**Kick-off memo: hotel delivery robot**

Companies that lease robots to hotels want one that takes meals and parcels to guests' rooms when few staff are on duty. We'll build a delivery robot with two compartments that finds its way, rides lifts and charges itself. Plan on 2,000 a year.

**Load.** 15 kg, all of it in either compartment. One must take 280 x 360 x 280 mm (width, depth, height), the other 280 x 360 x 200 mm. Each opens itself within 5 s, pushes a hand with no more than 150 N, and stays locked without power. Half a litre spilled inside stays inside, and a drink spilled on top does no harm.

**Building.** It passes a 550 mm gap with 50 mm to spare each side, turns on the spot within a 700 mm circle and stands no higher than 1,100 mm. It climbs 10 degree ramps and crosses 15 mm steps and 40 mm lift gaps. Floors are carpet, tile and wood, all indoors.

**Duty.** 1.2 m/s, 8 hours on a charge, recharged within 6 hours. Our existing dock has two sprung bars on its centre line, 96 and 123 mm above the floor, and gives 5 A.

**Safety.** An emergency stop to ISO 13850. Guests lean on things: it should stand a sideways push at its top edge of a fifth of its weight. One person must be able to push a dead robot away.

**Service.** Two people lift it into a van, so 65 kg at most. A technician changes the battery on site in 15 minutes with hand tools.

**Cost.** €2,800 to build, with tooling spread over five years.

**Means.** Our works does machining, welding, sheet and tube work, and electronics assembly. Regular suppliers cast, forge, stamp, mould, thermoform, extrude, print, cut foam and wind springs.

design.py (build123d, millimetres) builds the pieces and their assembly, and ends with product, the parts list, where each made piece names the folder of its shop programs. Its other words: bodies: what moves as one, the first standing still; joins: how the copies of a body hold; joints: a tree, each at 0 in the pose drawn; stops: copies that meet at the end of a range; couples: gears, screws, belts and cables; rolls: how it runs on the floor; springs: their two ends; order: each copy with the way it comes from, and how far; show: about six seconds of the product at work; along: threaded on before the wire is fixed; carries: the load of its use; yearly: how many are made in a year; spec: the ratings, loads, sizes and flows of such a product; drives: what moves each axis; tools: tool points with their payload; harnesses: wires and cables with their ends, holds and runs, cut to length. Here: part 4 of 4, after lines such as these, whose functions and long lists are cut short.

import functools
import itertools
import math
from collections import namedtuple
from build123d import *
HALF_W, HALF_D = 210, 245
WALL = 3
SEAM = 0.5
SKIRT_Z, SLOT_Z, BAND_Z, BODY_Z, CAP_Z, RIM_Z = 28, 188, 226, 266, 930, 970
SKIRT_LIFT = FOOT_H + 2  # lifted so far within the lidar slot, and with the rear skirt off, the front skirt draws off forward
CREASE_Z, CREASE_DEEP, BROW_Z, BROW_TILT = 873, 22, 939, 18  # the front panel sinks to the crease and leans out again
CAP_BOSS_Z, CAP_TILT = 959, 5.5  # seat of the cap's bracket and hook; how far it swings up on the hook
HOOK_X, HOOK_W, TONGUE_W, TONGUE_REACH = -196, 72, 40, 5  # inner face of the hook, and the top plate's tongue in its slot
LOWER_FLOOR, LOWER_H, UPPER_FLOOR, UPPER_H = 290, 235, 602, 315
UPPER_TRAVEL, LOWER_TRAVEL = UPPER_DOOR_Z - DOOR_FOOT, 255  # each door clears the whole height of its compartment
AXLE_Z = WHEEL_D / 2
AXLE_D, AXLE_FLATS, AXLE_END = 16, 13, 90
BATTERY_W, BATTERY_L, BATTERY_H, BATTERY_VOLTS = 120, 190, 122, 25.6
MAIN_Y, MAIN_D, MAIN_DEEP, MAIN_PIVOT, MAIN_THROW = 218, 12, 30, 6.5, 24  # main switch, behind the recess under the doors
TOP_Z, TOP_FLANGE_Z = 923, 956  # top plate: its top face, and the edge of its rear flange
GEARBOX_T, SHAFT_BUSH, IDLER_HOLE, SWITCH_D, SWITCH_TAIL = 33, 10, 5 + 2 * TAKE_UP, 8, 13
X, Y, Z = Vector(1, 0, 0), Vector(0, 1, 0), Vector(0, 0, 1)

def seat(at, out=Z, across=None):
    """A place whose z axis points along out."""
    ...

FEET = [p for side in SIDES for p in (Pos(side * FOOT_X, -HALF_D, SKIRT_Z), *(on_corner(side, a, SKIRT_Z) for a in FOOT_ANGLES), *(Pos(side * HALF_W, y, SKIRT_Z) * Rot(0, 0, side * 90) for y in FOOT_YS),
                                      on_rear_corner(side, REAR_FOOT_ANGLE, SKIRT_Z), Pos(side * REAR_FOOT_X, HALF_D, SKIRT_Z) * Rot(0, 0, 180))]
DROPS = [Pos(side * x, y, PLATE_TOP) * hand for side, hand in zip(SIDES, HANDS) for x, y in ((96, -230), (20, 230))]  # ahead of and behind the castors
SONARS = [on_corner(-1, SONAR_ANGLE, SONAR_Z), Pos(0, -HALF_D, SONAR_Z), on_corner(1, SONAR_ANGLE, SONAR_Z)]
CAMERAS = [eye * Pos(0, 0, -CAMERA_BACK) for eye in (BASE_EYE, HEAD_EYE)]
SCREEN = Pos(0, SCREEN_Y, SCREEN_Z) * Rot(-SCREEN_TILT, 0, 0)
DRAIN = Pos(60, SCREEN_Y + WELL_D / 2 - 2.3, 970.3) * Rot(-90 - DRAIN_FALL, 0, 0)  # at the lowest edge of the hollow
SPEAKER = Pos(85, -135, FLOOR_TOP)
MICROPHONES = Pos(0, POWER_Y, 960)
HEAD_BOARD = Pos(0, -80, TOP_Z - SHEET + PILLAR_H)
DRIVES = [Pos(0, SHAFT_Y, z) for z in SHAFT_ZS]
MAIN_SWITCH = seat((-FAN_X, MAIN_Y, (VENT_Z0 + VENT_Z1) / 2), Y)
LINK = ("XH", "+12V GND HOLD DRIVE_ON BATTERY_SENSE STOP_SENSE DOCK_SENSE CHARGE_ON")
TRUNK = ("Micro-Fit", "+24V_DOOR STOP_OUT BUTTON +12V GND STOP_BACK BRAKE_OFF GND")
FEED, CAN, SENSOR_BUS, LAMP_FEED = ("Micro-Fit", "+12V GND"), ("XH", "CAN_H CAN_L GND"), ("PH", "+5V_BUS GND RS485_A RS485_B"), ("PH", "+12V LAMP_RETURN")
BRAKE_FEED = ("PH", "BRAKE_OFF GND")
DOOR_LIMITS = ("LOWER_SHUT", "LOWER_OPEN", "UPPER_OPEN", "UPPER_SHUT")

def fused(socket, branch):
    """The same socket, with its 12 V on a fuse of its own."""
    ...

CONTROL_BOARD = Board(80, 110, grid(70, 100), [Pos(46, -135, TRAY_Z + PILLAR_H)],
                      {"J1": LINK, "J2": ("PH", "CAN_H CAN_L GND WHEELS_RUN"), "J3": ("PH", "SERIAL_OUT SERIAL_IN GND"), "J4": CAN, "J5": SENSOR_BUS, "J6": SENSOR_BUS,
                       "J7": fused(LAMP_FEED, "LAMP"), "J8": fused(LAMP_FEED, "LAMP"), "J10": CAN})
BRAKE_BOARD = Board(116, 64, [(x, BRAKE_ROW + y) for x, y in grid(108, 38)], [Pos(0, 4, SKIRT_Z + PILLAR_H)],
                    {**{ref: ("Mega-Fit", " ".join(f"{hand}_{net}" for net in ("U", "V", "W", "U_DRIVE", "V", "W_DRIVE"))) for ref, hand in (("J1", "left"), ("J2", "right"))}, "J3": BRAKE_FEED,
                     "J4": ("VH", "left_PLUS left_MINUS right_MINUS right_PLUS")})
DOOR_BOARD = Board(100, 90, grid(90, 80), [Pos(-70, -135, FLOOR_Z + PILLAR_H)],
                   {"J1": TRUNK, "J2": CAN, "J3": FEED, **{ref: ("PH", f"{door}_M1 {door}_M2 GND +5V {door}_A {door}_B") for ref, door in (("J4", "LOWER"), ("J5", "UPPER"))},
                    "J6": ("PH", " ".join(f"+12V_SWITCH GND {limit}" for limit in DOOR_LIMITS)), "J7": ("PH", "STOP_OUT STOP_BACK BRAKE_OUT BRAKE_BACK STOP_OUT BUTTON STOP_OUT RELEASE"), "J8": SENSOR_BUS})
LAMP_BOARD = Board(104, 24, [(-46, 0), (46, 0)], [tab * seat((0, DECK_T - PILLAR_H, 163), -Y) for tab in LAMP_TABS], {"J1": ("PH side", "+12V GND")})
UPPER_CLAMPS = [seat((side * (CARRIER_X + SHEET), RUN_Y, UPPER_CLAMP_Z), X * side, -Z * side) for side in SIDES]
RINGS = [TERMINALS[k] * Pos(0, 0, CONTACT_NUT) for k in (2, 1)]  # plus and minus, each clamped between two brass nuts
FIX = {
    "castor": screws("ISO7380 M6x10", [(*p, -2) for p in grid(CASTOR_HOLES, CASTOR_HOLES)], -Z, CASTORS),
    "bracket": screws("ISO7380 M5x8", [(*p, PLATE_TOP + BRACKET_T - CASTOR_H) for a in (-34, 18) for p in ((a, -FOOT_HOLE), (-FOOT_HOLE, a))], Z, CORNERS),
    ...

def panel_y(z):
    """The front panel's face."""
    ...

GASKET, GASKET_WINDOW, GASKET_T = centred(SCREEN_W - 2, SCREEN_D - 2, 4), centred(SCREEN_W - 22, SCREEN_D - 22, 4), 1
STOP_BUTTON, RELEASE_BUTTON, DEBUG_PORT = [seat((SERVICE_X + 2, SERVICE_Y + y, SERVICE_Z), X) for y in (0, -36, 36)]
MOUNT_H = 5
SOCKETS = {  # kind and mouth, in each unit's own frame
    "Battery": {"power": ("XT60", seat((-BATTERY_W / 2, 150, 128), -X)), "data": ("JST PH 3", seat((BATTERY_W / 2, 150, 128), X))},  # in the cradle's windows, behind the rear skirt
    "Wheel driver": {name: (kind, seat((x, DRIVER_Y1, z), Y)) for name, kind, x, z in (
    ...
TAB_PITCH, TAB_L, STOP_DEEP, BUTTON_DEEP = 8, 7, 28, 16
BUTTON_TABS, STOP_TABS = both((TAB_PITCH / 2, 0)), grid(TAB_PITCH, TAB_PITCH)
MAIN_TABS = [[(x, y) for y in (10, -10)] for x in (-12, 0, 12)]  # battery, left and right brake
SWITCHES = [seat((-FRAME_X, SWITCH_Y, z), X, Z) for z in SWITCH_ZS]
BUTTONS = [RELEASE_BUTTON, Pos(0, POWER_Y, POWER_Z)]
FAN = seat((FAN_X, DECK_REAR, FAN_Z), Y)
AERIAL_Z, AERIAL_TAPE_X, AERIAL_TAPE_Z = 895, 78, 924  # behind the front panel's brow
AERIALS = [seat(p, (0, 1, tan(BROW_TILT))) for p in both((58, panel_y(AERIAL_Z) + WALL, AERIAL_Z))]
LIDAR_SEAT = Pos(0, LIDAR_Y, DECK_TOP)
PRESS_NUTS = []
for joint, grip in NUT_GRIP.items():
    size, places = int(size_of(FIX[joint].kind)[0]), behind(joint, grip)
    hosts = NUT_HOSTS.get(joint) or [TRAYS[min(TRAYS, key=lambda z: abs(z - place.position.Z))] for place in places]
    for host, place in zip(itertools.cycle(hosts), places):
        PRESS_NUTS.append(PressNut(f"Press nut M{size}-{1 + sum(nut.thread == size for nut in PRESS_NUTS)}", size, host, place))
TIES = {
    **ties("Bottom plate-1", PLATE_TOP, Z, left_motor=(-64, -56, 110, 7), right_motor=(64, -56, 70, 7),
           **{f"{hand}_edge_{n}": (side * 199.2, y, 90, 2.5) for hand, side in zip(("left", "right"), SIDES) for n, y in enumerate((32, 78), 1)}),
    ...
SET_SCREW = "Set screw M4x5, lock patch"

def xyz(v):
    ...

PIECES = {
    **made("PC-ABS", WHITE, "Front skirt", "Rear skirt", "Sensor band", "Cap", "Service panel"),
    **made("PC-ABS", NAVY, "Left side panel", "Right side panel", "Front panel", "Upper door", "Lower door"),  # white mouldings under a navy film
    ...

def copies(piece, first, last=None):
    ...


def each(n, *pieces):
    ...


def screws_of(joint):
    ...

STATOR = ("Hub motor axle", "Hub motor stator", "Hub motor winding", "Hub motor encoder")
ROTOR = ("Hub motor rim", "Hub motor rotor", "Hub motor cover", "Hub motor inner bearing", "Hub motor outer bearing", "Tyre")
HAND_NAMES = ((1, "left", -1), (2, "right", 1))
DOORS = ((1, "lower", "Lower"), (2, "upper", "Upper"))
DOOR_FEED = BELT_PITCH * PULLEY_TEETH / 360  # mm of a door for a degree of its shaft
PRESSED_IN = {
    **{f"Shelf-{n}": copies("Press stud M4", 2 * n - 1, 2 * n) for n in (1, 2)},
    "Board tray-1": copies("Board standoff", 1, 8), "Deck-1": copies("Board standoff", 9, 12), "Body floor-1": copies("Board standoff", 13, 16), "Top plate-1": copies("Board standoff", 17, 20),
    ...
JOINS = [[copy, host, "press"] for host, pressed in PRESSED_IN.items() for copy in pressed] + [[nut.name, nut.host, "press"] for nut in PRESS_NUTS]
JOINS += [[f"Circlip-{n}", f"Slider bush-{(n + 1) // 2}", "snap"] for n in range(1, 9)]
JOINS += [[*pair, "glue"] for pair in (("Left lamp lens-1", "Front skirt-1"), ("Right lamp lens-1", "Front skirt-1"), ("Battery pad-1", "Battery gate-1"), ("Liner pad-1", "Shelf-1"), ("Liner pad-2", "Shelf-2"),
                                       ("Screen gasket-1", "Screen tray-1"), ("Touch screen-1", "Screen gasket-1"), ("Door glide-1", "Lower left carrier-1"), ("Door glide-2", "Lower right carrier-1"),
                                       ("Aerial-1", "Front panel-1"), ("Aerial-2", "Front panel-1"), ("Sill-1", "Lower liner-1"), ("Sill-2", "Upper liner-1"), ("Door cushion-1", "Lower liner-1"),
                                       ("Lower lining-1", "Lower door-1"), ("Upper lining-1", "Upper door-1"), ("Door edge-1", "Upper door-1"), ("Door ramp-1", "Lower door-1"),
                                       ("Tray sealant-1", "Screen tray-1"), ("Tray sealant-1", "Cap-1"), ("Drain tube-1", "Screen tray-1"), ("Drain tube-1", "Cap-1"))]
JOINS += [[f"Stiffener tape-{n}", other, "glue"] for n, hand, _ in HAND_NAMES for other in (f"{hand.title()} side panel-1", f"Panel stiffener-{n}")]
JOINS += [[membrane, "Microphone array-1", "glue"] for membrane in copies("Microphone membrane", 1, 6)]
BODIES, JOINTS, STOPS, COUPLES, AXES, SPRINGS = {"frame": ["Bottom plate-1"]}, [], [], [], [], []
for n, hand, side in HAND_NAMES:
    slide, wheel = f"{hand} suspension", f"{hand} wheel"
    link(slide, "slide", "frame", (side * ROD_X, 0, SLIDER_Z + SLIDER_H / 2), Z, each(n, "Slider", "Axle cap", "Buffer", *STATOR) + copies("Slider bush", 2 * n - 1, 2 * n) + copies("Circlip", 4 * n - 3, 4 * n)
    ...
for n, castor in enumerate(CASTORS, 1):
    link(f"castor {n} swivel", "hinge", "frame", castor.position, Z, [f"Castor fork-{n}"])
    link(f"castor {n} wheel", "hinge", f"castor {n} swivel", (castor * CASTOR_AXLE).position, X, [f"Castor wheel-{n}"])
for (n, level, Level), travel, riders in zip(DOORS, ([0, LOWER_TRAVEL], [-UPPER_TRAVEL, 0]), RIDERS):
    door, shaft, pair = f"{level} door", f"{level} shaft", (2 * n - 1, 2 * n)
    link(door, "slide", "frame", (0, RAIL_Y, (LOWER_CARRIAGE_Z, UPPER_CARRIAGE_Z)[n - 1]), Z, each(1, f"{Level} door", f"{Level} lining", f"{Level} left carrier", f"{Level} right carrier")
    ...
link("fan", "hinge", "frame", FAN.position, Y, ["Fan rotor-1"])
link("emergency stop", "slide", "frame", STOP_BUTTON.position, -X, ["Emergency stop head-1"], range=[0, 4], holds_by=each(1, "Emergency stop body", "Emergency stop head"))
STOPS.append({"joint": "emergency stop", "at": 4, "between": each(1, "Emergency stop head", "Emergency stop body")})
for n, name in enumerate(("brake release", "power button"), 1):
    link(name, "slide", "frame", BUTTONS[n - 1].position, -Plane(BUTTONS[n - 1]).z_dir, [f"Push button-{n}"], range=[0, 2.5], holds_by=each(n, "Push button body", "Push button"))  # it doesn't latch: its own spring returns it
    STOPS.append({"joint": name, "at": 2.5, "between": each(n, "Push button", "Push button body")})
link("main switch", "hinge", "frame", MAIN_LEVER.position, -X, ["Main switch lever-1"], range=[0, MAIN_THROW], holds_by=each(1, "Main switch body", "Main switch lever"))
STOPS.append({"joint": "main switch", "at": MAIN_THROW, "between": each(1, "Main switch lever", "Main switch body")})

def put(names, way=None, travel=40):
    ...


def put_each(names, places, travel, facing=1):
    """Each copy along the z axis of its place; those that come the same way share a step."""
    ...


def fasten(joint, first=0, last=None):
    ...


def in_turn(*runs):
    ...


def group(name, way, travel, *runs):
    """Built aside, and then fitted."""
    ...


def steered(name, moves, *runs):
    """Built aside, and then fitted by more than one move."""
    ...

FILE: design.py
def press_nuts(host):
    nuts = [nut for nut in PRESS_NUTS if nut.host == host]
    return put_each([nut.name for nut in nuts], [nut.place for nut in nuts], 6)


def mounts(host):
    on = [(f"Tie mount-{n}", tie.place) for n, tie in enumerate(TIES.values(), 1) if tie.host == host]
    return put_each([name for name, _ in on], [place for _, place in on], 10)


def castor_steps(n):
    return group(f"castor {n}", Z, 120, put(f"Castor bracket-{n}"), press_nuts(f"Castor bracket-{n}"), put(each(n, "Castor plate", "Castor fork", "Castor wheel"), -Z, 60),
                 fasten("castor", 4 * n - 4, 4 * n), mounts(f"Castor bracket-{n}"))


def wheel_steps(n):
    clips = copies("Circlip", 4 * n - 3, 4 * n)
    return group(f"wheel unit {n}", Z, 200, put(f"Slider-{n}"), put(copies("Slider bush", 2 * n - 1, 2 * n), Z, 60), put(clips[::2], -Z, 10), put(clips[1::2], Z, 10), put(f"Buffer-{n}", Z, 20),
                 put(each(n, *STATOR, *ROTOR), -Z, 30), put(f"Axle cap-{n}", -Z, 30), fasten("axle", 4 * n - 4, 4 * n))


def bearing_steps(n, side):
    plate = f"Bearing plate-{n}"
    return group(f"bearing {n}", -X * side, 20, put(plate), put(PRESSED_IN[plate], -X * side, 8))


def shelf_steps(n):
    bearings = [bearing_steps(k, side) for k, _, side in HAND_NAMES if n == 1]
    return group(f"shelf {n}", Z, 80, put(f"Shelf-{n}"), press_nuts(f"Shelf-{n}"), put(PRESSED_IN[f"Shelf-{n}"], Z, 12), mounts(f"Shelf-{n}"), put(f"Liner pad-{n}", Z, 10),
                 group(f"door motor {n}", -Z, 60, put(f"Motor bracket-{n}"), put(each(n, "Door motor", "Door motor shaft"), -X, 50), fasten("motor", 4 * n - 4, 4 * n),
                       *(put(f"Coupling-{2 * n - 2 + k}", X * side, 20) for k, _, side in HAND_NAMES)),
                 put(copies("Lock nut M4", 2 * n - 1, 2 * n), -Z, 60), *bearings, *(put(f"Half shaft-{2 * n - 2 + k}", X * side, 140) for k, _, side in HAND_NAMES), put(copies(SET_SCREW, 4 * n - 3, 4 * n), -Z, 60))


def rear_post_steps(n, hand, side):
    post, count = f"{hand.title()} rear post-1", len(FIX["rail"].seats) // 2
    first, *middle, last = screws_of("rail")[(n - 1) * count:n * count]
    ends = [{**step, "aside": {f"Door carriage-{n}": [0, 0, 20], f"Door carriage-{n + 4}": [0, 0, -20]}} for step in put([first, last], X * side, 10)]
    switches = put(copies("Limit switch", 1, 4), X, 20) + put(copies("Switch nut", 1, 4), X, 20) if side < 0 else []
    return group(f"{hand} rear post", X * side, 60, put(post), put(PRESSED_IN[post], X * side, 8), put([f"Door rail-{n}", *copies("Door carriage", n, 6)[::2]], X * side),
                 put(middle, X * side, 10), ends, switches)


def stop_steps(n, side):
    return group(f"stop {n}", X * side, 20, put(f"Stop spacer-{n}"), put(f"Stop sleeve-{n}", X * side, 20)) + fasten("stop", n - 1, n)


def carrier_steps(Level, n, hand):
    carrier = f"{Level} {hand} carrier-1"
    return put(carrier, -Y) if Level == "Upper" else group(carrier[:-2].lower(), -Y, 40, put(carrier), put(f"Door glide-{n}", -Y, 10))


def belt_steps(n, hand, side):
    # The belts are endless, and slide on together with their two pulleys
    way = X * side
    return in_turn(put(f"Belt clamp-{n}", way), put([f"Pulley-{n}", f"Idler pulley-{n}"], way), [{"put": [f"Lower belt-{n}"], "in_place": "wound"}], put(f"Idler stud-{n}", way),
                   put([f"Pulley-{n + 2}", f"Idler pulley-{n + 2}"], way), [{"put": [f"Upper belt-{n}"], "in_place": "wound"}],
                   put(f"Washer M5-{n}", way), fasten("idler", n - 1, n), put(f"Wide washer M5-{n}", -way, 15), put(f"Lock nut M5-{n}", -way, 15), stop_steps(3 * n - 2, side), stop_steps(3 * n - 1, side))


def side_panel_steps(n, hand, side):
    moves = {"turn": {"at": [side * HALF_W, 0, BODY_Z + SEAM], "axis": [0, side, 0], "angle": 2}, "path": [[0, 0, 7], [side * 120, 0, 0]]}
    return steered(f"{hand} side panel", moves, put(f"{hand.title()} side panel-1"), put(f"Stiffener tape-{n}", -Y, 20), put(f"Panel stiffener-{n}", -Y, 20))


ORDER = in_turn(
    put("Bottom plate-1"), put(PRESSED_IN["Bottom plate-1"], -Z, 15), mounts("Bottom plate-1"), put(copies("Step skid", 1, 2), -Z), fasten("skid"),
    *(castor_steps(n) for n in range(1, 5)), fasten("bracket"),
    *(put(each(n, "Foot sensor", "Foot sensor window"), -Plane(foot).y_dir, 30) for n, foot in enumerate(FEET, 1)), fasten("foot"), put(copies("Drop sensor", 1, 4), Z), fasten("drop"),
    put("Wheel driver-1", Z, 80), fasten("driver"), put("Brake board-1", Z), fasten("brake board"),
    put(copies("Chassis post", 1, 6) + copies("Guide rod", 1, 4), Z), fasten("post foot"), put(copies("Droop sleeve", 1, 4), Z, 150),
    wheel_steps(1), wheel_steps(2), put(copies("Washer M6", 1, 4), -Z, 10), fasten("rod foot"),  # the sliders hold the rods at their pitch meanwhile
    put(copies("Spring seat washer", 1, 4), Z, 70), put(copies("Spring", 1, 4), Z, 70),
    group("board tray", Z, 100, put("Board tray-1"), press_nuts("Board tray-1"), put(PRESSED_IN["Board tray-1"], -Z, 15), mounts("Board tray-1"), put("Contact insulator-1", -Y), fasten("insulator"),
          put(copies("Contact pillar", 1, 4), -Y), put(copies("Contact nut", 1, 4), Y, 10), put(copies("Wave washer M3", 1, 2), Y, 10), put(copies("Contact nut", 5, 6), Y, 10)),
    fasten("tray"), put(["Power board-1", "Control board-1"], Z), fasten("power board"), fasten("control board"),
    group("deck", Z, 160, put("Deck-1"), press_nuts("Deck-1"), put_each(PRESSED_IN["Deck-1"], FIX["lamp board"].seats, 15, -1), mounts("Deck-1"), put(["Grommet-1", "Grommet-3"], Z, 10),
          put(copies("Riser", 1, 6), Z), fasten("riser foot"), put(["Lidar base-1", "Lidar head-1"], Z), fasten("lidar"), put_each(["Depth camera-1"], CAMERAS, 20), fasten("base camera"),
          put_each(copies("Lamp board", 1, 2), LAMP_BOARD.places, 20), fasten("lamp board"), put("Computer-1", Z, 60), fasten("computer"),
          put(["Fan frame-1", "Fan rotor-1"], Y), fasten("fan"), put(each(1, "Main switch body", "Main switch lever"), -Y, 30), put("Main switch nut-1", Y, 30),
          group("battery cradle", -Z, 40, put("Battery cradle-1"), press_nuts("Battery cradle-1")), fasten("cradle")),
    fasten("post head"), put(copies("Washer M6", 5, 8), Z, 10), fasten("rod head"),
    put("Battery-1", Y, 230), group("battery gate", Y, 40, put("Battery gate-1"), press_nuts("Battery gate-1"), put("Battery pad-1", -Y)), fasten("gate"),
    steered("front skirt", {"path": [[0, 0, SKIRT_LIFT], [0, -380, 0]]}, put("Front skirt-1"), put(["Left lamp lens-1", "Right lamp lens-1"], -Y, 100)),
    fasten("front skirt"), put(copies("Charge contact", 1, 2), -Y), fasten("contact"),
    group("body floor", Z, 60, put("Body floor-1"), press_nuts("Body floor-1"), put(PRESSED_IN["Body floor-1"], -Z, 15), mounts("Body floor-1"), put("Grommet-2", Z, 10), put("Sensor band-1", -Z, 50), fasten("band"),
          *(group(f"sonar {n}", Plane(sonar).y_dir, 14, put(f"Sonar-{n}"), put(PRESSED_IN[f"Sonar-{n}"], -Plane(sonar).y_dir, 10)) for n, sonar in enumerate(SONARS, 1)), fasten("sonar"),
          put(["Speaker-1", "Door board-1"], Z), fasten("speaker"), fasten("door board")),
    fasten("riser head"),
    group("body frame", Z, 80, shelf_steps(1), shelf_steps(2),
          group("top plate", Z, 60, put("Top plate-1"), press_nuts("Top plate-1"), put(PRESSED_IN["Top plate-1"], -Z, 15), mounts("Top plate-1"), put_each(["Depth camera-2"], CAMERAS[1:], 20),
                fasten("head camera"), put("Head computer-1", Z), fasten("head board")),
          *(rear_post_steps(*hand) for hand in HAND_NAMES), fasten("rear post"), *(belt_steps(*hand) for hand in HAND_NAMES), put(copies(SET_SCREW, 9, 12), -Z, 40),
          put_each(copies("Washer M5", 3, 6), FIX["bearing plate"].seats, 30), fasten("bearing plate")),
    fasten("floor"),
    group("front", -Y, 60, put("Front panel-1"), put(copies("Aerial", 1, 2), Y, 10), put(["Left front post-1", "Right front post-1"], Y), fasten("front panel")), fasten("front post"),
    group("service panel", X, 60, put("Service panel-1"), put(each(1, "Emergency stop body", "Emergency stop head"), X), put("Panel nut-1", -X)),
    put(each(1, "Push button body", "Push button"), X), put("Debug port-1", X), put(copies("Panel nut", 2, 3), -X, 25),
    *(group(f"{level} liner", Y, 470, put(f"{Level} liner-1"), put(f"Sill-{n}", Y, 10), mounts(f"{Level} liner-1")) + fasten(f"{level} liner") for n, level, Level in DOORS), put("Door cushion-1", Z, 10),
    *(group(f"{level} door", Y, 140, put(f"{Level} door-1"), put(f"{Level} lining-1", -Y, 30), put(edge, Z, 10), *(carrier_steps(Level, n, hand) for n, hand, _ in HAND_NAMES), fasten(f"{level} door"))
      + fasten(f"{level} carrier") for (_, level, Level), edge in zip(DOORS, ("Door ramp-1", "Door edge-1"))),
    fasten("lower clamp"), put_each(copies("Belt clamp", 3, 4), UPPER_CLAMPS, 20), fasten("upper clamp"), *(stop_steps(3 * n, side) for n, _, side in HAND_NAMES),
    *(side_panel_steps(*hand) for hand in HAND_NAMES),
    fasten("side panel"),
    steered("cap", {"turn": {"at": [4 - HALF_W, 0, CAP_Z], "axis": [0, -1, 0], "angle": CAP_TILT}, "path": [[-TONGUE_REACH - 2.5, 0, 0], [0, 0, 80]]}, put("Cap-1"),
          group("cap bracket", -Z, 40, put("Cap bracket-1"), press_nuts("Cap bracket-1")), fasten("cap bracket"), put("Cap hook-1", -Z), fasten("cap hook"),
          group("screen", -Z, 80, put("Screen tray-1"), put("Screen gasket-1", Z), put("Touch screen-1", Z)), fasten("screen tray"),
          [{"put": ["Tray sealant-1"], "in_place": "poured"}], put_each(["Drain tube-1"], [DRAIN], 125),
          put(each(2, "Push button body", "Push button"), Z), put("Panel nut-4", -Z), group("microphones", -Z, 40, put("Microphone array-1"), put(copies("Microphone membrane", 1, 6), Z, 10)), fasten("microphones")),
    fasten("cap"), put("Rear skirt-1", Y, 220), fasten("rear skirt"),
)

# ---- Wiring
# +24V        battery, 25.6 V, through the main switch and a fuse of 20 A; its gauge reports charge and current by CAN. The charge contacts reach it through a fuse of 7 A,
#             an ideal diode and a relay, so they are dead off the dock; past the relay they wake a flat battery through a diode and a fuse of 0.5 A
# +24V_DRIVE  through the drive relay, 16 A: wheel driver, which feeds each hub motor through the brake board and reads its encoder
# +24V_DOOR   from +24V_DRIVE, through the door relay and a fuse of 2 A, by the trunk: the door board's bridges, which give each door motor 0.61 A at most and report its current
# STOP_OUT    fuse 0.5 A, by trunk and riser to the stop button's first contact, and back as STOP_BACK. The button opens the wheel driver's run input, so that it brakes at 1.5 m/s2,
#             and a capacitor lets drive relay and door relay drop 1 to 1.5 s later: a stop of category 1, with no program between
# BRAKE_OFF   from +24V_DOOR through a transistor that the stop button's second contact turns off after the same time, or from STOP_OUT through the release button, 70 mA: the brake
#             board's relays. Without it they part the hub motors from the driver and short their windings, each through a rectifier and a pole of the main switch:
#             switched off, the robot rolls freely, whatever the state of battery and fuses
# +12V        converter, 5 A, with a fuse for each branch: computer and fan 3 A; door board, limit switches and head computer 2.5 A; control board 0.75 A, and its lamps 0.2 A
# +5V         control board: foot and drop sensors; door board: sonars and door encoders; computers: lidar, cameras, screen, microphones
# The wheels have no friction brake: the shorted motors let the robot creep at 0.3 m/s on 10 degrees. The worms lock the doors.
SIGNAL_COLOURS = ("yellow", "green", "white", "blue", "orange", "violet", "grey", "brown")


def header(board, ref, n=1):
    return {"board": f"{board} board-{n}", "ref": ref, "keyed": "by its label and its lead's length"}


def terminal(copy, by, place, **more):
    return {"on": copy, "by": by, "at": xyz(place.position), "out": xyz(Plane(place).z_dir), "row": xyz(Plane(place).x_dir), **more}


def socket(piece, name, n=1, place=Location()):
    kind, mouth = SOCKETS[piece][name]
    return terminal(f"{piece}-{n}", kind, place * mouth, keyed="by its label and its lead's length")


def wires(nets, size, amps=0.05, a="a", b="b", first=1):
    """Pin for pin; at end a they begin at the pin given."""
    return [[net, f"{a}.{first + k}", f"{b}.{k + 1}", f"{size} {'black' if 'GND' in net else 'red' if net[0] == '+' or amps > 2 else SIGNAL_COLOURS[k]}", amps]
            for k, net in enumerate(nets.split())]


def harness(name, after, ends, runs, breakouts=(), **contents):
    used = [stop for run in runs for stop in (run["via"] if isinstance(run, dict) else run)]
    holds = {key: {"tie": f"Tie mount-{n}", "at": xyz((tie.place * Pos(0, 0, MOUNT_H + tie.bundle / 2)).position), "along": xyz(Plane(tie.place).x_dir), **({"after": screws_of("upper liner")[-1]} if "liner" in tie.host else {})}
             for n, (key, tie) in enumerate(TIES.items(), 1) if key in used}
    return {"name": name, "after": after, "ends": ends, "holds": holds | {key: {"at": at, "along": along} for key, at, along in breakouts}, "runs": runs, **contents}


def lead(name, after, a, b, way, cover=None, **contents):
    """A harness with two ends."""
    run = ["a", *way, "b"]
    return harness(name, after, {"a": a, "b": b}, [{"via": run, "cover": cover} if cover else run], **contents)


def ready_made(kind, d, amps=0.1):
    return [{"kind": kind, "d": d, "from": "a", "to": "b", "amps": amps}]


def aerial_lead(n, hand, side, length):
    """Taped to the brow, which keeps it off the top plate's cut edge."""
    x = side * AERIAL_TAPE_X
    tape = {"by": "tape", "on": "Front panel-1", "at": xyz((x, panel_y(AERIAL_TAPE_Z) + WALL + 1, AERIAL_TAPE_Z)), "along": xyz(Z.rotate(Axis.X, BROW_TILT))}
    return lead(f"{hand.title()} aerial", BUTTONS_IN, terminal("Head computer-1", "U.FL", HEAD_BOARD * Pos(-38 + side * 6, -21, 5), exit=[0, -1, 0], keyed="by its label"),
                terminal(f"Aerial-{n}", "lead", AERIALS[n - 1] * Pos(0, 0, 1)), [length, [side * 24 - 24, -150, 956], [x, -220, 954], "brow", 50],
                cables=ready_made("coax 1.13", 1.13, 0), holds={"brow": tape})


def motor_lead(n, hand, side):
    tie = f"{hand} motor"
    pins = {str(k + 1): xyz((side * AXLE_END, r * math.cos(a), AXLE_Z + r * math.sin(a))) for k, (r, a) in enumerate([(1.4, 2.1 * i) for i in range(3)] + [(3.2, 0.78 * i) for i in range(8)])}
    nets, colours = BRAKE_BOARD.headers[f"J{n}"][1].split(), list(enumerate(("yellow", "green", "blue"), 1))
    phases = [[nets[k - 1], f"motor.{k}", f"brake.{k}", f"AWG16 silicone {colour}", 6] for k, colour in colours]
    phases += [[nets[k + 2], f"brake.{k + 3}", f"phases.{k}", f"AWG16 silicone {colour}", 6] for k, colour in colours]
    return harness(f"{hand.title()} wheel motor", f"@wheel unit {n}",
                   {"motor": terminal(f"Hub motor axle-{n}", "lead", seat((side * AXLE_END, 0, AXLE_Z), -X * side), pins=pins), "brake": header("Brake", f"J{n}"),
                    "phases": socket("Wheel driver", f"{hand} phases"), "encoder": socket("Wheel driver", f"{hand} encoder")},
                   [{"via": ["motor", 100, [side * 66, -12, 78], tie], "cover": "braid"}, [tie, 130, [side * 56, -72, 62], [side * 50, -30, 92], "brake"],
                    ["brake", 105, [side * 36, -28, 86], [side * 34, -48, 52], "phases"], [tie, 80, [side * 52, -68, 58], [side * 40, -54, 64], "encoder"]],
                   wires=phases + wires(" ".join(f"{net}_{hand}" for net in ("+5V", "GND", "HALL_U", "HALL_V", "HALL_W", "A", "B")), "AWG28", a="motor", b="encoder", first=4))


def sensor_leads(n, hand, side):
    """From the control board to the first sensor of a side, and on round the bottom plate from each to the next."""
    def station(piece, k, place, sockets):
        return f"{piece} {k}", *(socket(piece, name, k, place) for name in sockets)

    chain = [station("Foot sensor", k, FEET[k - 1], ("left", "right")[::side]) for k in range(7 * n - 6, 7 * n + 1)]
    chain.insert(1, station("Drop sensor", 2 * n - 1, DROPS[2 * n - 2], ("left", "right")))
    chain.append(station("Drop sensor", 2 * n, DROPS[2 * n - 1], ("right", "left")))
    way = [125, [58, -205, 126], [50, -228, 100]] if side > 0 else [100, [44, -166, 145], "sensors", 175, [-40, -170, 155], [-52, -208, 128], [-50, -230, 90]]
    leads = [lead(chain[0][0], BOARDS_IN, header("Control", f"J{4 + n}"), chain[0][1], way, "twisted", wires=wires(SENSOR_BUS[1], "AWG28", 0.2))]
    for (_, _, a), (name, b, _), length in zip(chain, chain[1:], (65, 60, 70, 90, 120, None, 120, 60)):
        crown = [(a["at"][0] + b["at"][0]) / 2, (a["at"][1] + b["at"][1]) / 2, 58 if name == chain[-1][0] else 68]  # the last passes under a screw well of the rear skirt
        way = [length, crown] if length else [65, [side * 199, 2, 62], f"{hand} edge 1", 47, f"{hand} edge 2", 130, [side * 201, 112, 56], [side * 182, 140, 96],
                                              f"{hand} edge 3", 85, [side * 180, 205, 92]]  # tied down past the wheel, and over the castor
        leads.append(lead(name, screws_of("drop")[-1], a, b, way, "twisted", wires=wires(SENSOR_BUS[1], "AWG28", 0.2)))
    return leads


def tabs(copy, by, place, deep, points):
    tips = place * seat((0, 0, -deep - TAB_L), -Z)
    pins = [(tips * Pos(*p, 0)).position for p in points]
    return terminal(copy, by, tips, at=xyz(sum(pins, Vector()) / len(pins)), pins={str(k): xyz(pin) for k, pin in enumerate(pins, 1)})


def ring(k, out):
    return {"on": f"Contact nut-{5 + k}", "by": "ring M3", "at": xyz(RINGS[k].position), "out": out, "row": [0, 1, 0]}


def cap_plug(out, mate):
    """One half of the plug pair where cap and body part."""
    return {"by": "JST SM 2", "at": [0, 150, TOP_Z + 7], "out": xyz(out), "row": [0, 1, 0], "mates": mate}


BOARDS_IN, DECK_ON, FLOOR_ON, FRAME_ON, HEAD_IN = (screws_of(joint)[-1] for joint in ("control board", "rod head", "riser head", "floor", "head board"))
BUTTONS_IN = "Panel nut-3"
DOOR_NETS = {ref: nets for ref, (_, nets) in DOOR_BOARD.headers.items()}
HARNESSES = [
    *(motor_lead(*hand) for hand in HAND_NAMES), *(each_lead for hand in HAND_NAMES for each_lead in sensor_leads(*hand)),
    harness("Battery", DECK_ON, {"a": header("Power", "J1"), "b": socket("Battery", "power") | {"after": "Battery-1"}, "brake": header("Brake", "J4"),
                                 **{end: tabs("Main switch body-1", "spade 6.3", MAIN_SWITCH, MAIN_DEEP, pole)
                                    for end, pole in zip(("out", "in", "left", "right"), (MAIN_TABS[0][1:], MAIN_TABS[0][:1], *MAIN_TABS[1:]))}},
            [["a", 130, [-32, -66, 150], "battery", 100, [-82, 45, 160], "switch"], ["switch", 115, [-116, 130, 138], "b"], ["switch", 95, [-118, 132, 180], "out"],
             ["b", 170, [-120, 150, 138], [-138, 132, 180], [-128, 136, 208], "in"], ["brake", 190, [-8, 8, 100], [-50, -28, 135], "battery"],
             ["switch", 115, [-126, 124, 180], [-108, 142, 204], "left"], ["switch", 120, [-120, 123, 180], [-98, 136, 204], "right"]],
            wires=[["GND", "a.1", "b.1", "AWG12 silicone black", 17], ["PACK", "b.2", "in.1", "AWG12 silicone red", 17], ["BATTERY", "out.1", "a.2", "AWG12 silicone red", 17]]
            + [[net, f"brake.{k}", pin, f"AWG18 silicone {colour}", 5] for k, net, pin, colour in
               zip(range(1, 5), BRAKE_BOARD.headers["J4"][1].split(), ("left.1", "left.2", "right.1", "right.2"), ("yellow", "yellow", "blue", "blue"))]),

    lead("Battery gauge", "Battery-1", header("Control", "J10"), socket("Battery", "data"), [125, [70, -60, 150], "gauge 1", 105, [82, 45, 164], "gauge 2", 110, [100, 138, 136]], "twisted", wires=wires(CAN[1], "AWG26")),
    lead("Brake feed", BOARDS_IN, header("Power", "J7"), header("Brake", "J3"), [110, [-92, -125, 150], "brake feed", 180, [-60, -30, 160], [-8, -22, 100]], "twisted", wires=wires(BRAKE_FEED[1], "AWG24", 0.07)),
    lead("Wheel driver feed", BOARDS_IN, header("Power", "J2"), socket("Wheel driver", "power"), [195, [-66, -60, 146], [-40, -44, 120], [-12, -38, 72]], wires=wires("GND +24V_DRIVE", "AWG12 silicone", 16)),
    lead("Wheel driver bus", BOARDS_IN, header("Control", "J2"), socket("Wheel driver", "bus"), [130, [22, -68, 126], [16, -48, 90]], "twisted", wires=wires(CONTROL_BOARD.headers["J2"][1], "AWG26")),
    lead("Board link", BOARDS_IN, header("Power", "J5"), header("Control", "J1"), [115, [-25, -158, 136]], "ties", wires=wires(fused(LINK, "CONTROL>+12V")[1], "AWG22", 0.4)),
    harness("Charge contacts", BOARDS_IN, {"a": header("Power", "J3"), "plus": ring(0, [-0.5, 0, 0.866]), "minus": ring(1, [-0.5, 0, 0.866])},
            [["a", 70, [-34, -204, 146], "plus"], ["a", 80, [-30, -204, 134], "minus"]], wires=[["DOCK", "a.1", "plus.1", "AWG18 silicone red", 5], ["GND", "a.2", "minus.1", "AWG18 silicone black", 5]]),
    lead("Left lamp", DECK_ON, header("Control", "J7"), header("Lamp", "J1", 1), [125, [-15, -168, 162], "lamp", 110, [-130, -188, 132]], "twisted", wires=wires("+12V_LAMP>+12V LAMP_RETURN>GND", "AWG24", 0.06)),
    lead("Right lamp", DECK_ON, header("Control", "J8"), header("Lamp", "J1", 2), [95, [112, -182, 128]], "twisted", wires=wires("+12V_LAMP>+12V LAMP_RETURN>GND", "AWG24", 0.06)),
    lead("Computer feed", DECK_ON, header("Power", "J4"), socket("Computer", "power"), [95, "feed", 145, [-16, -34, 160], [-8, -28, 180], [-16, -8, 196], "computer feed", 52], "twisted", wires=wires(fused(FEED, "COMPUTER>+12V")[1], "AWG20", 1.6)),
    lead("Computer serial line", DECK_ON, header("Control", "J3"), socket("Computer", "serial"), [165, [22, -55, 140], [1, -26, 178], [-3, -6, 196], "serial", 56], "twisted", wires=wires("SERIAL_OUT SERIAL_IN GND", "AWG26")),
    lead("Base camera", DECK_ON, socket("Depth camera", "usb", 1, CAMERAS[0]), socket("Computer", "usb"), [130, [33, -172, 124], "camera", 195, [18, -52, 156], [9, -33, 180], [28, -2, 204]], cables=ready_made("USB cable", 3.5, 0.4)),
    lead("Lidar", DECK_ON, socket("Lidar base", "data", 1, LIDAR_SEAT), socket("Computer", "lidar"), [95, [0, -98, 189], "lidar", 110], "twisted", wires=wires("+5V_LIDAR GND LIDAR_TX LIDAR_RX", "AWG26", 0.5)),
    lead("Fan", DECK_ON, terminal("Fan frame-1", "lead", FAN * seat((20, 0, 5), X)), socket("Computer", "fan"), [115, [136, 208, 202], [106, 192, 199]], "twisted", wires=wires("+12V_FAN GND", "AWG26", 0.1)),
    lead("Trunk", DECK_ON, header("Power", "J6"), header("Door", "J1") | {"after": FLOOR_ON},  # this and the next stand out of the deck's grommet until the body floor comes down over them
         [90, "trunk", 235, [-10, -54, 160], [-5, -42, 180], [-5, -42, 232], [-24, -72, 274]], "braid", wires=wires(fused(TRUNK, "BODY>+12V")[1], "AWG22", 1.5)),
    lead("Body bus", DECK_ON, header("Control", "J4"), header("Door", "J2") | {"after": FLOOR_ON}, [275, [30, -62, 142], [5, -44, 178], [5, -44, 232], [-6, -90, 270]], "twisted", wires=wires(CAN[1], "AWG26")),
    lead("Sonar 1", screws_of("door board")[-1], header("Door", "J8"), socket("Sonar", "left", 1, SONARS[0]), [90, [-122, -180, 264]], "twisted", wires=wires(SENSOR_BUS[1], "AWG26", 0.06)),
    *(lead(f"Sonar {n + 1}", screws_of("door board")[-1], socket("Sonar", "right", n, SONARS[n - 1]), socket("Sonar", "left", n + 1, SONARS[n]), [150, [side * 70, -196, 246]], "twisted",
           wires=wires(SENSOR_BUS[1], "AWG26")) for n, _, side in HAND_NAMES),
    lead("Lower door motor", FRAME_ON, header("Door", "J4"), socket("Door motor", "lead", 1, DRIVES[0]), [145, [-62, -60, 268], [-25, -12, 260]], "ties", wires=wires(DOOR_NETS["J4"], "AWG24", 0.6)),
    harness("Left riser", BUTTONS_IN,
            {"supply": header("Door", "J3"), "drive": header("Door", "J5"), "limits": header("Door", "J6"), "buttons": header("Door", "J7"), "motor": socket("Door motor", "lead", 2, DRIVES[1]),
             **{limit: terminal(f"Limit switch-{n}", "lead", SWITCHES[n - 1] * Pos(0, 0, SWITCH_TAIL), pitch=1.3) for n, limit in enumerate(DOOR_LIMITS, 1)},
             "head": socket("Head computer", "power", 1, HEAD_BOARD), "stop": tabs("Emergency stop body-1", "spade 2.8", STOP_BUTTON, STOP_DEEP, STOP_TABS),
             "release": tabs("Push button body-1", "spade 2.8", BUTTONS[0], BUTTON_DEEP, BUTTON_TABS), "power": cap_plug(-X, "Power button.a")},
            [["supply", 46, "board"], ["drive", 105, [-118, -112, 274], "board"], ["limits", 70, "board"], ["buttons", 55, "board"],
             ["limits", 120, [-128, -80, 262], "floor 1", 145, "floor 2", 90, [-118, 150, 256], "LOWER_SHUT"],
             {"via": ["board", 86, [-174, -160, 288], "left 1", 145, "left 2", 68, "middle", 82, "left 3", 123, "left 4", 123, "left 5", 125, [-166, -158, 930], "top 1"], "cover": "braid"},
             ["middle", 190, [-110, -140, 574], "shelf 1", 95, "motor"], ["middle", 120, [-152, -130, 582], "shelf 2", 150, "shelf 3"],
             ["shelf 3", 105, [-125, 128, 588], "UPPER_OPEN"], ["shelf 3", 140, [-118, 128, 588], [-118, 150, 565], "LOWER_OPEN"],
             ["top 1", 95, "head"], ["top 1", 75, "top 2", 140, "top 3", 85, [-122, 140, 932], "UPPER_SHUT"], ["top 3", 115, [-95, 142, 931], "top 4", 40, "power"],
             ["top 2", 95, [-110, -2, 930], "top 5", 165, "top 6"], ["top 6", 70, "stop"], ["top 6", 100, "release"]],
            [("board", [-150, -160, 274], [-1, 0, 0]), ("middle", [-168, -160, 545], [0, 0, 1])],
            wires=wires(FEED[1], "AWG20", 1.2, "supply", "head") + wires(DOOR_NETS["J5"], "AWG24", 0.6, "drive", "motor")
            + [wire for k, limit in enumerate(DOOR_LIMITS) for wire in wires(f"+12V_SWITCH GND {limit}", "AWG26", 0.02, "limits", limit, 3 * k + 1)]
            + wires("STOP_OUT STOP_BACK BRAKE_OUT BRAKE_BACK", "AWG24", 0.08, "buttons", "stop") + wires("STOP_OUT BUTTON", "AWG24", 0.01, "buttons", "power", 5)
            + wires("STOP_OUT RELEASE", "AWG24", 0.07, "buttons", "release", 7)),
    lead("Power button", screws_of("microphones")[-1], cap_plug(X, "Left riser.power"), tabs("Push button body-2", "solder", BUTTONS[1], BUTTON_DEEP, BUTTON_TABS),
         [340, [50, 135, 930], [70, 85, 935], [115, 85, 935], [120, 140, 932], [70, 168, 929], [35, 182, 928]], wires=wires("STOP_OUT BUTTON", "AWG24", 0.01)),
    harness("Right riser", BUTTONS_IN,
            {"a": socket("Computer", "ethernet"), "b": socket("Head computer", "ethernet", 1, HEAD_BOARD), "amplifier": socket("Head computer", "speaker", 1, HEAD_BOARD),
             "speaker": terminal("Speaker-1", "solder", SPEAKER * seat((0, 34, 14), Y), pitch=12)},
            [["a", 295, [9, -4, 200], [6, -27, 230], [36, -48, 258], [118, -62, 244], "floor 3"], ["speaker", 90, [112, -80, 246], "floor 3"],
             {"via": ["floor 3", 150, [156, -160, 256], "right 1", 145, "right 2", 148, "right 3", 123, "right 4", 123, "right 5", 125, [166, -158, 932], "top 7"], "cover": "ties"}, ["top 7", 53, "b"], ["top 7", 95, "amplifier"]],
            cables=ready_made("Cat6", 3.8), wires=wires("SPEAKER_P SPEAKER_N", "AWG24", 1, "amplifier", "speaker")),
    lead("Head camera", HEAD_IN, socket("Depth camera", "usb", 2, CAMERAS[1]), socket("Head computer", "usb", 1, HEAD_BOARD), [125, [0, -160, 945], "top 8", 135, [-128, -124, 945]], cables=ready_made("USB cable", 3.5, 0.4)),
    *(aerial_lead(*names, length) for names, length in zip(HAND_NAMES, (165, 205))),
    lead("Debug port", BUTTONS_IN, socket("Debug port", "usb", 1, DEBUG_PORT), socket("Head computer", "debug", 1, HEAD_BOARD), [130, [90, 4, 945]], "twisted", wires=wires("+5V_DEBUG DEBUG_DM DEBUG_DP GND", "AWG26")),
    # The cap's three leads lie in service loops: it is lifted 250, or turned over and laid on the frame, before they are unplugged
    lead("Microphones", BUTTONS_IN, socket("Head computer", "microphones", 1, HEAD_BOARD), socket("Microphone array", "usb", 1, MICROPHONES),
         [190, [-30, 20, 940], [-20, 112, 932], "top 9", 340, [-90, 116, 936], [-118, 140, 940], [-90, 166, 942], [-64, 140, 944], [-90, 114, 948], [-116, 138, 952], [-80, 172, 955]], "twisted", wires=wires("+5V_MIC MIC_DM MIC_DP GND ECHO_REFERENCE", "AWG28")),
    lead("Screen", BUTTONS_IN, socket("Head computer", "screen", 1, HEAD_BOARD), socket("Touch screen", "data", 1, SCREEN * Pos(0, 0, GASKET_T)),
         [400, [0, 40, 930], [0, 115, 927], [0, 128, 938], [0, 115, 948], [0, 30, 948], [0, 16, 960], [0, 30, 971]], cables=ready_made("FFC 30-way 0.5 pitch", 0.3, 0.2)),  # three ways share the 5 V
]

product = {
    "name": "Hotel delivery robot",
    "yearly": 2000,  # an estimate
    "pieces": PIECES,
    "bodies": BODIES,
    "joins": JOINS + [[f"Tie mount-{n}", tie.host, "glue"] for n, tie in enumerate(TIES.values(), 1)],
    "joints": JOINTS,
    "stops": STOPS,
    "couples": COUPLES,
    "springs": SPRINGS,
    "drives": AXES,
    "rolls": {"along": [0, -1, 0], "wheels": [[f"{hand} wheel", f"Tyre-{n}"] for n, hand, _ in HAND_NAMES] + [[f"castor {n} wheel", f"Castor wheel-{n}"] for n in range(1, 5)]},
    "tools": [{"on": "Lower liner-1", "at": [0, 0, LOWER_FLOOR + 2], "payload_kg": 7.5}, {"on": "Upper liner-1", "at": [0, 0, UPPER_FLOOR + 2], "payload_kg": 7.5}],
    "carries": [{"on": ["Lower liner-1"], "newtons": 150}, {"on": ["Upper liner-1"], "newtons": 150}],  # either compartment may get the whole payload
    "order": ORDER,
    "harnesses": HARNESSES,
    "show": [{"move": {"roll": 600}, "seconds": 2}, {"move": {"upper shaft": -UPPER_TRAVEL / DOOR_FEED}, "seconds": 1.5}, {"move": {"upper shaft": 0}, "seconds": 1.2},
             {"move": {"lower shaft": LOWER_TRAVEL / DOOR_FEED}, "seconds": 1.2}, {"move": {"lower shaft": 0}, "seconds": 1}, {"move": {"roll": 0}, "seconds": 1.5}],
    "spec": {"size": [420, 490, 1000], "grams": 53000, "volts": BATTERY_VOLTS, "watts": 55, "run_hours": 8},  # the watts are an estimate of the mean draw
}
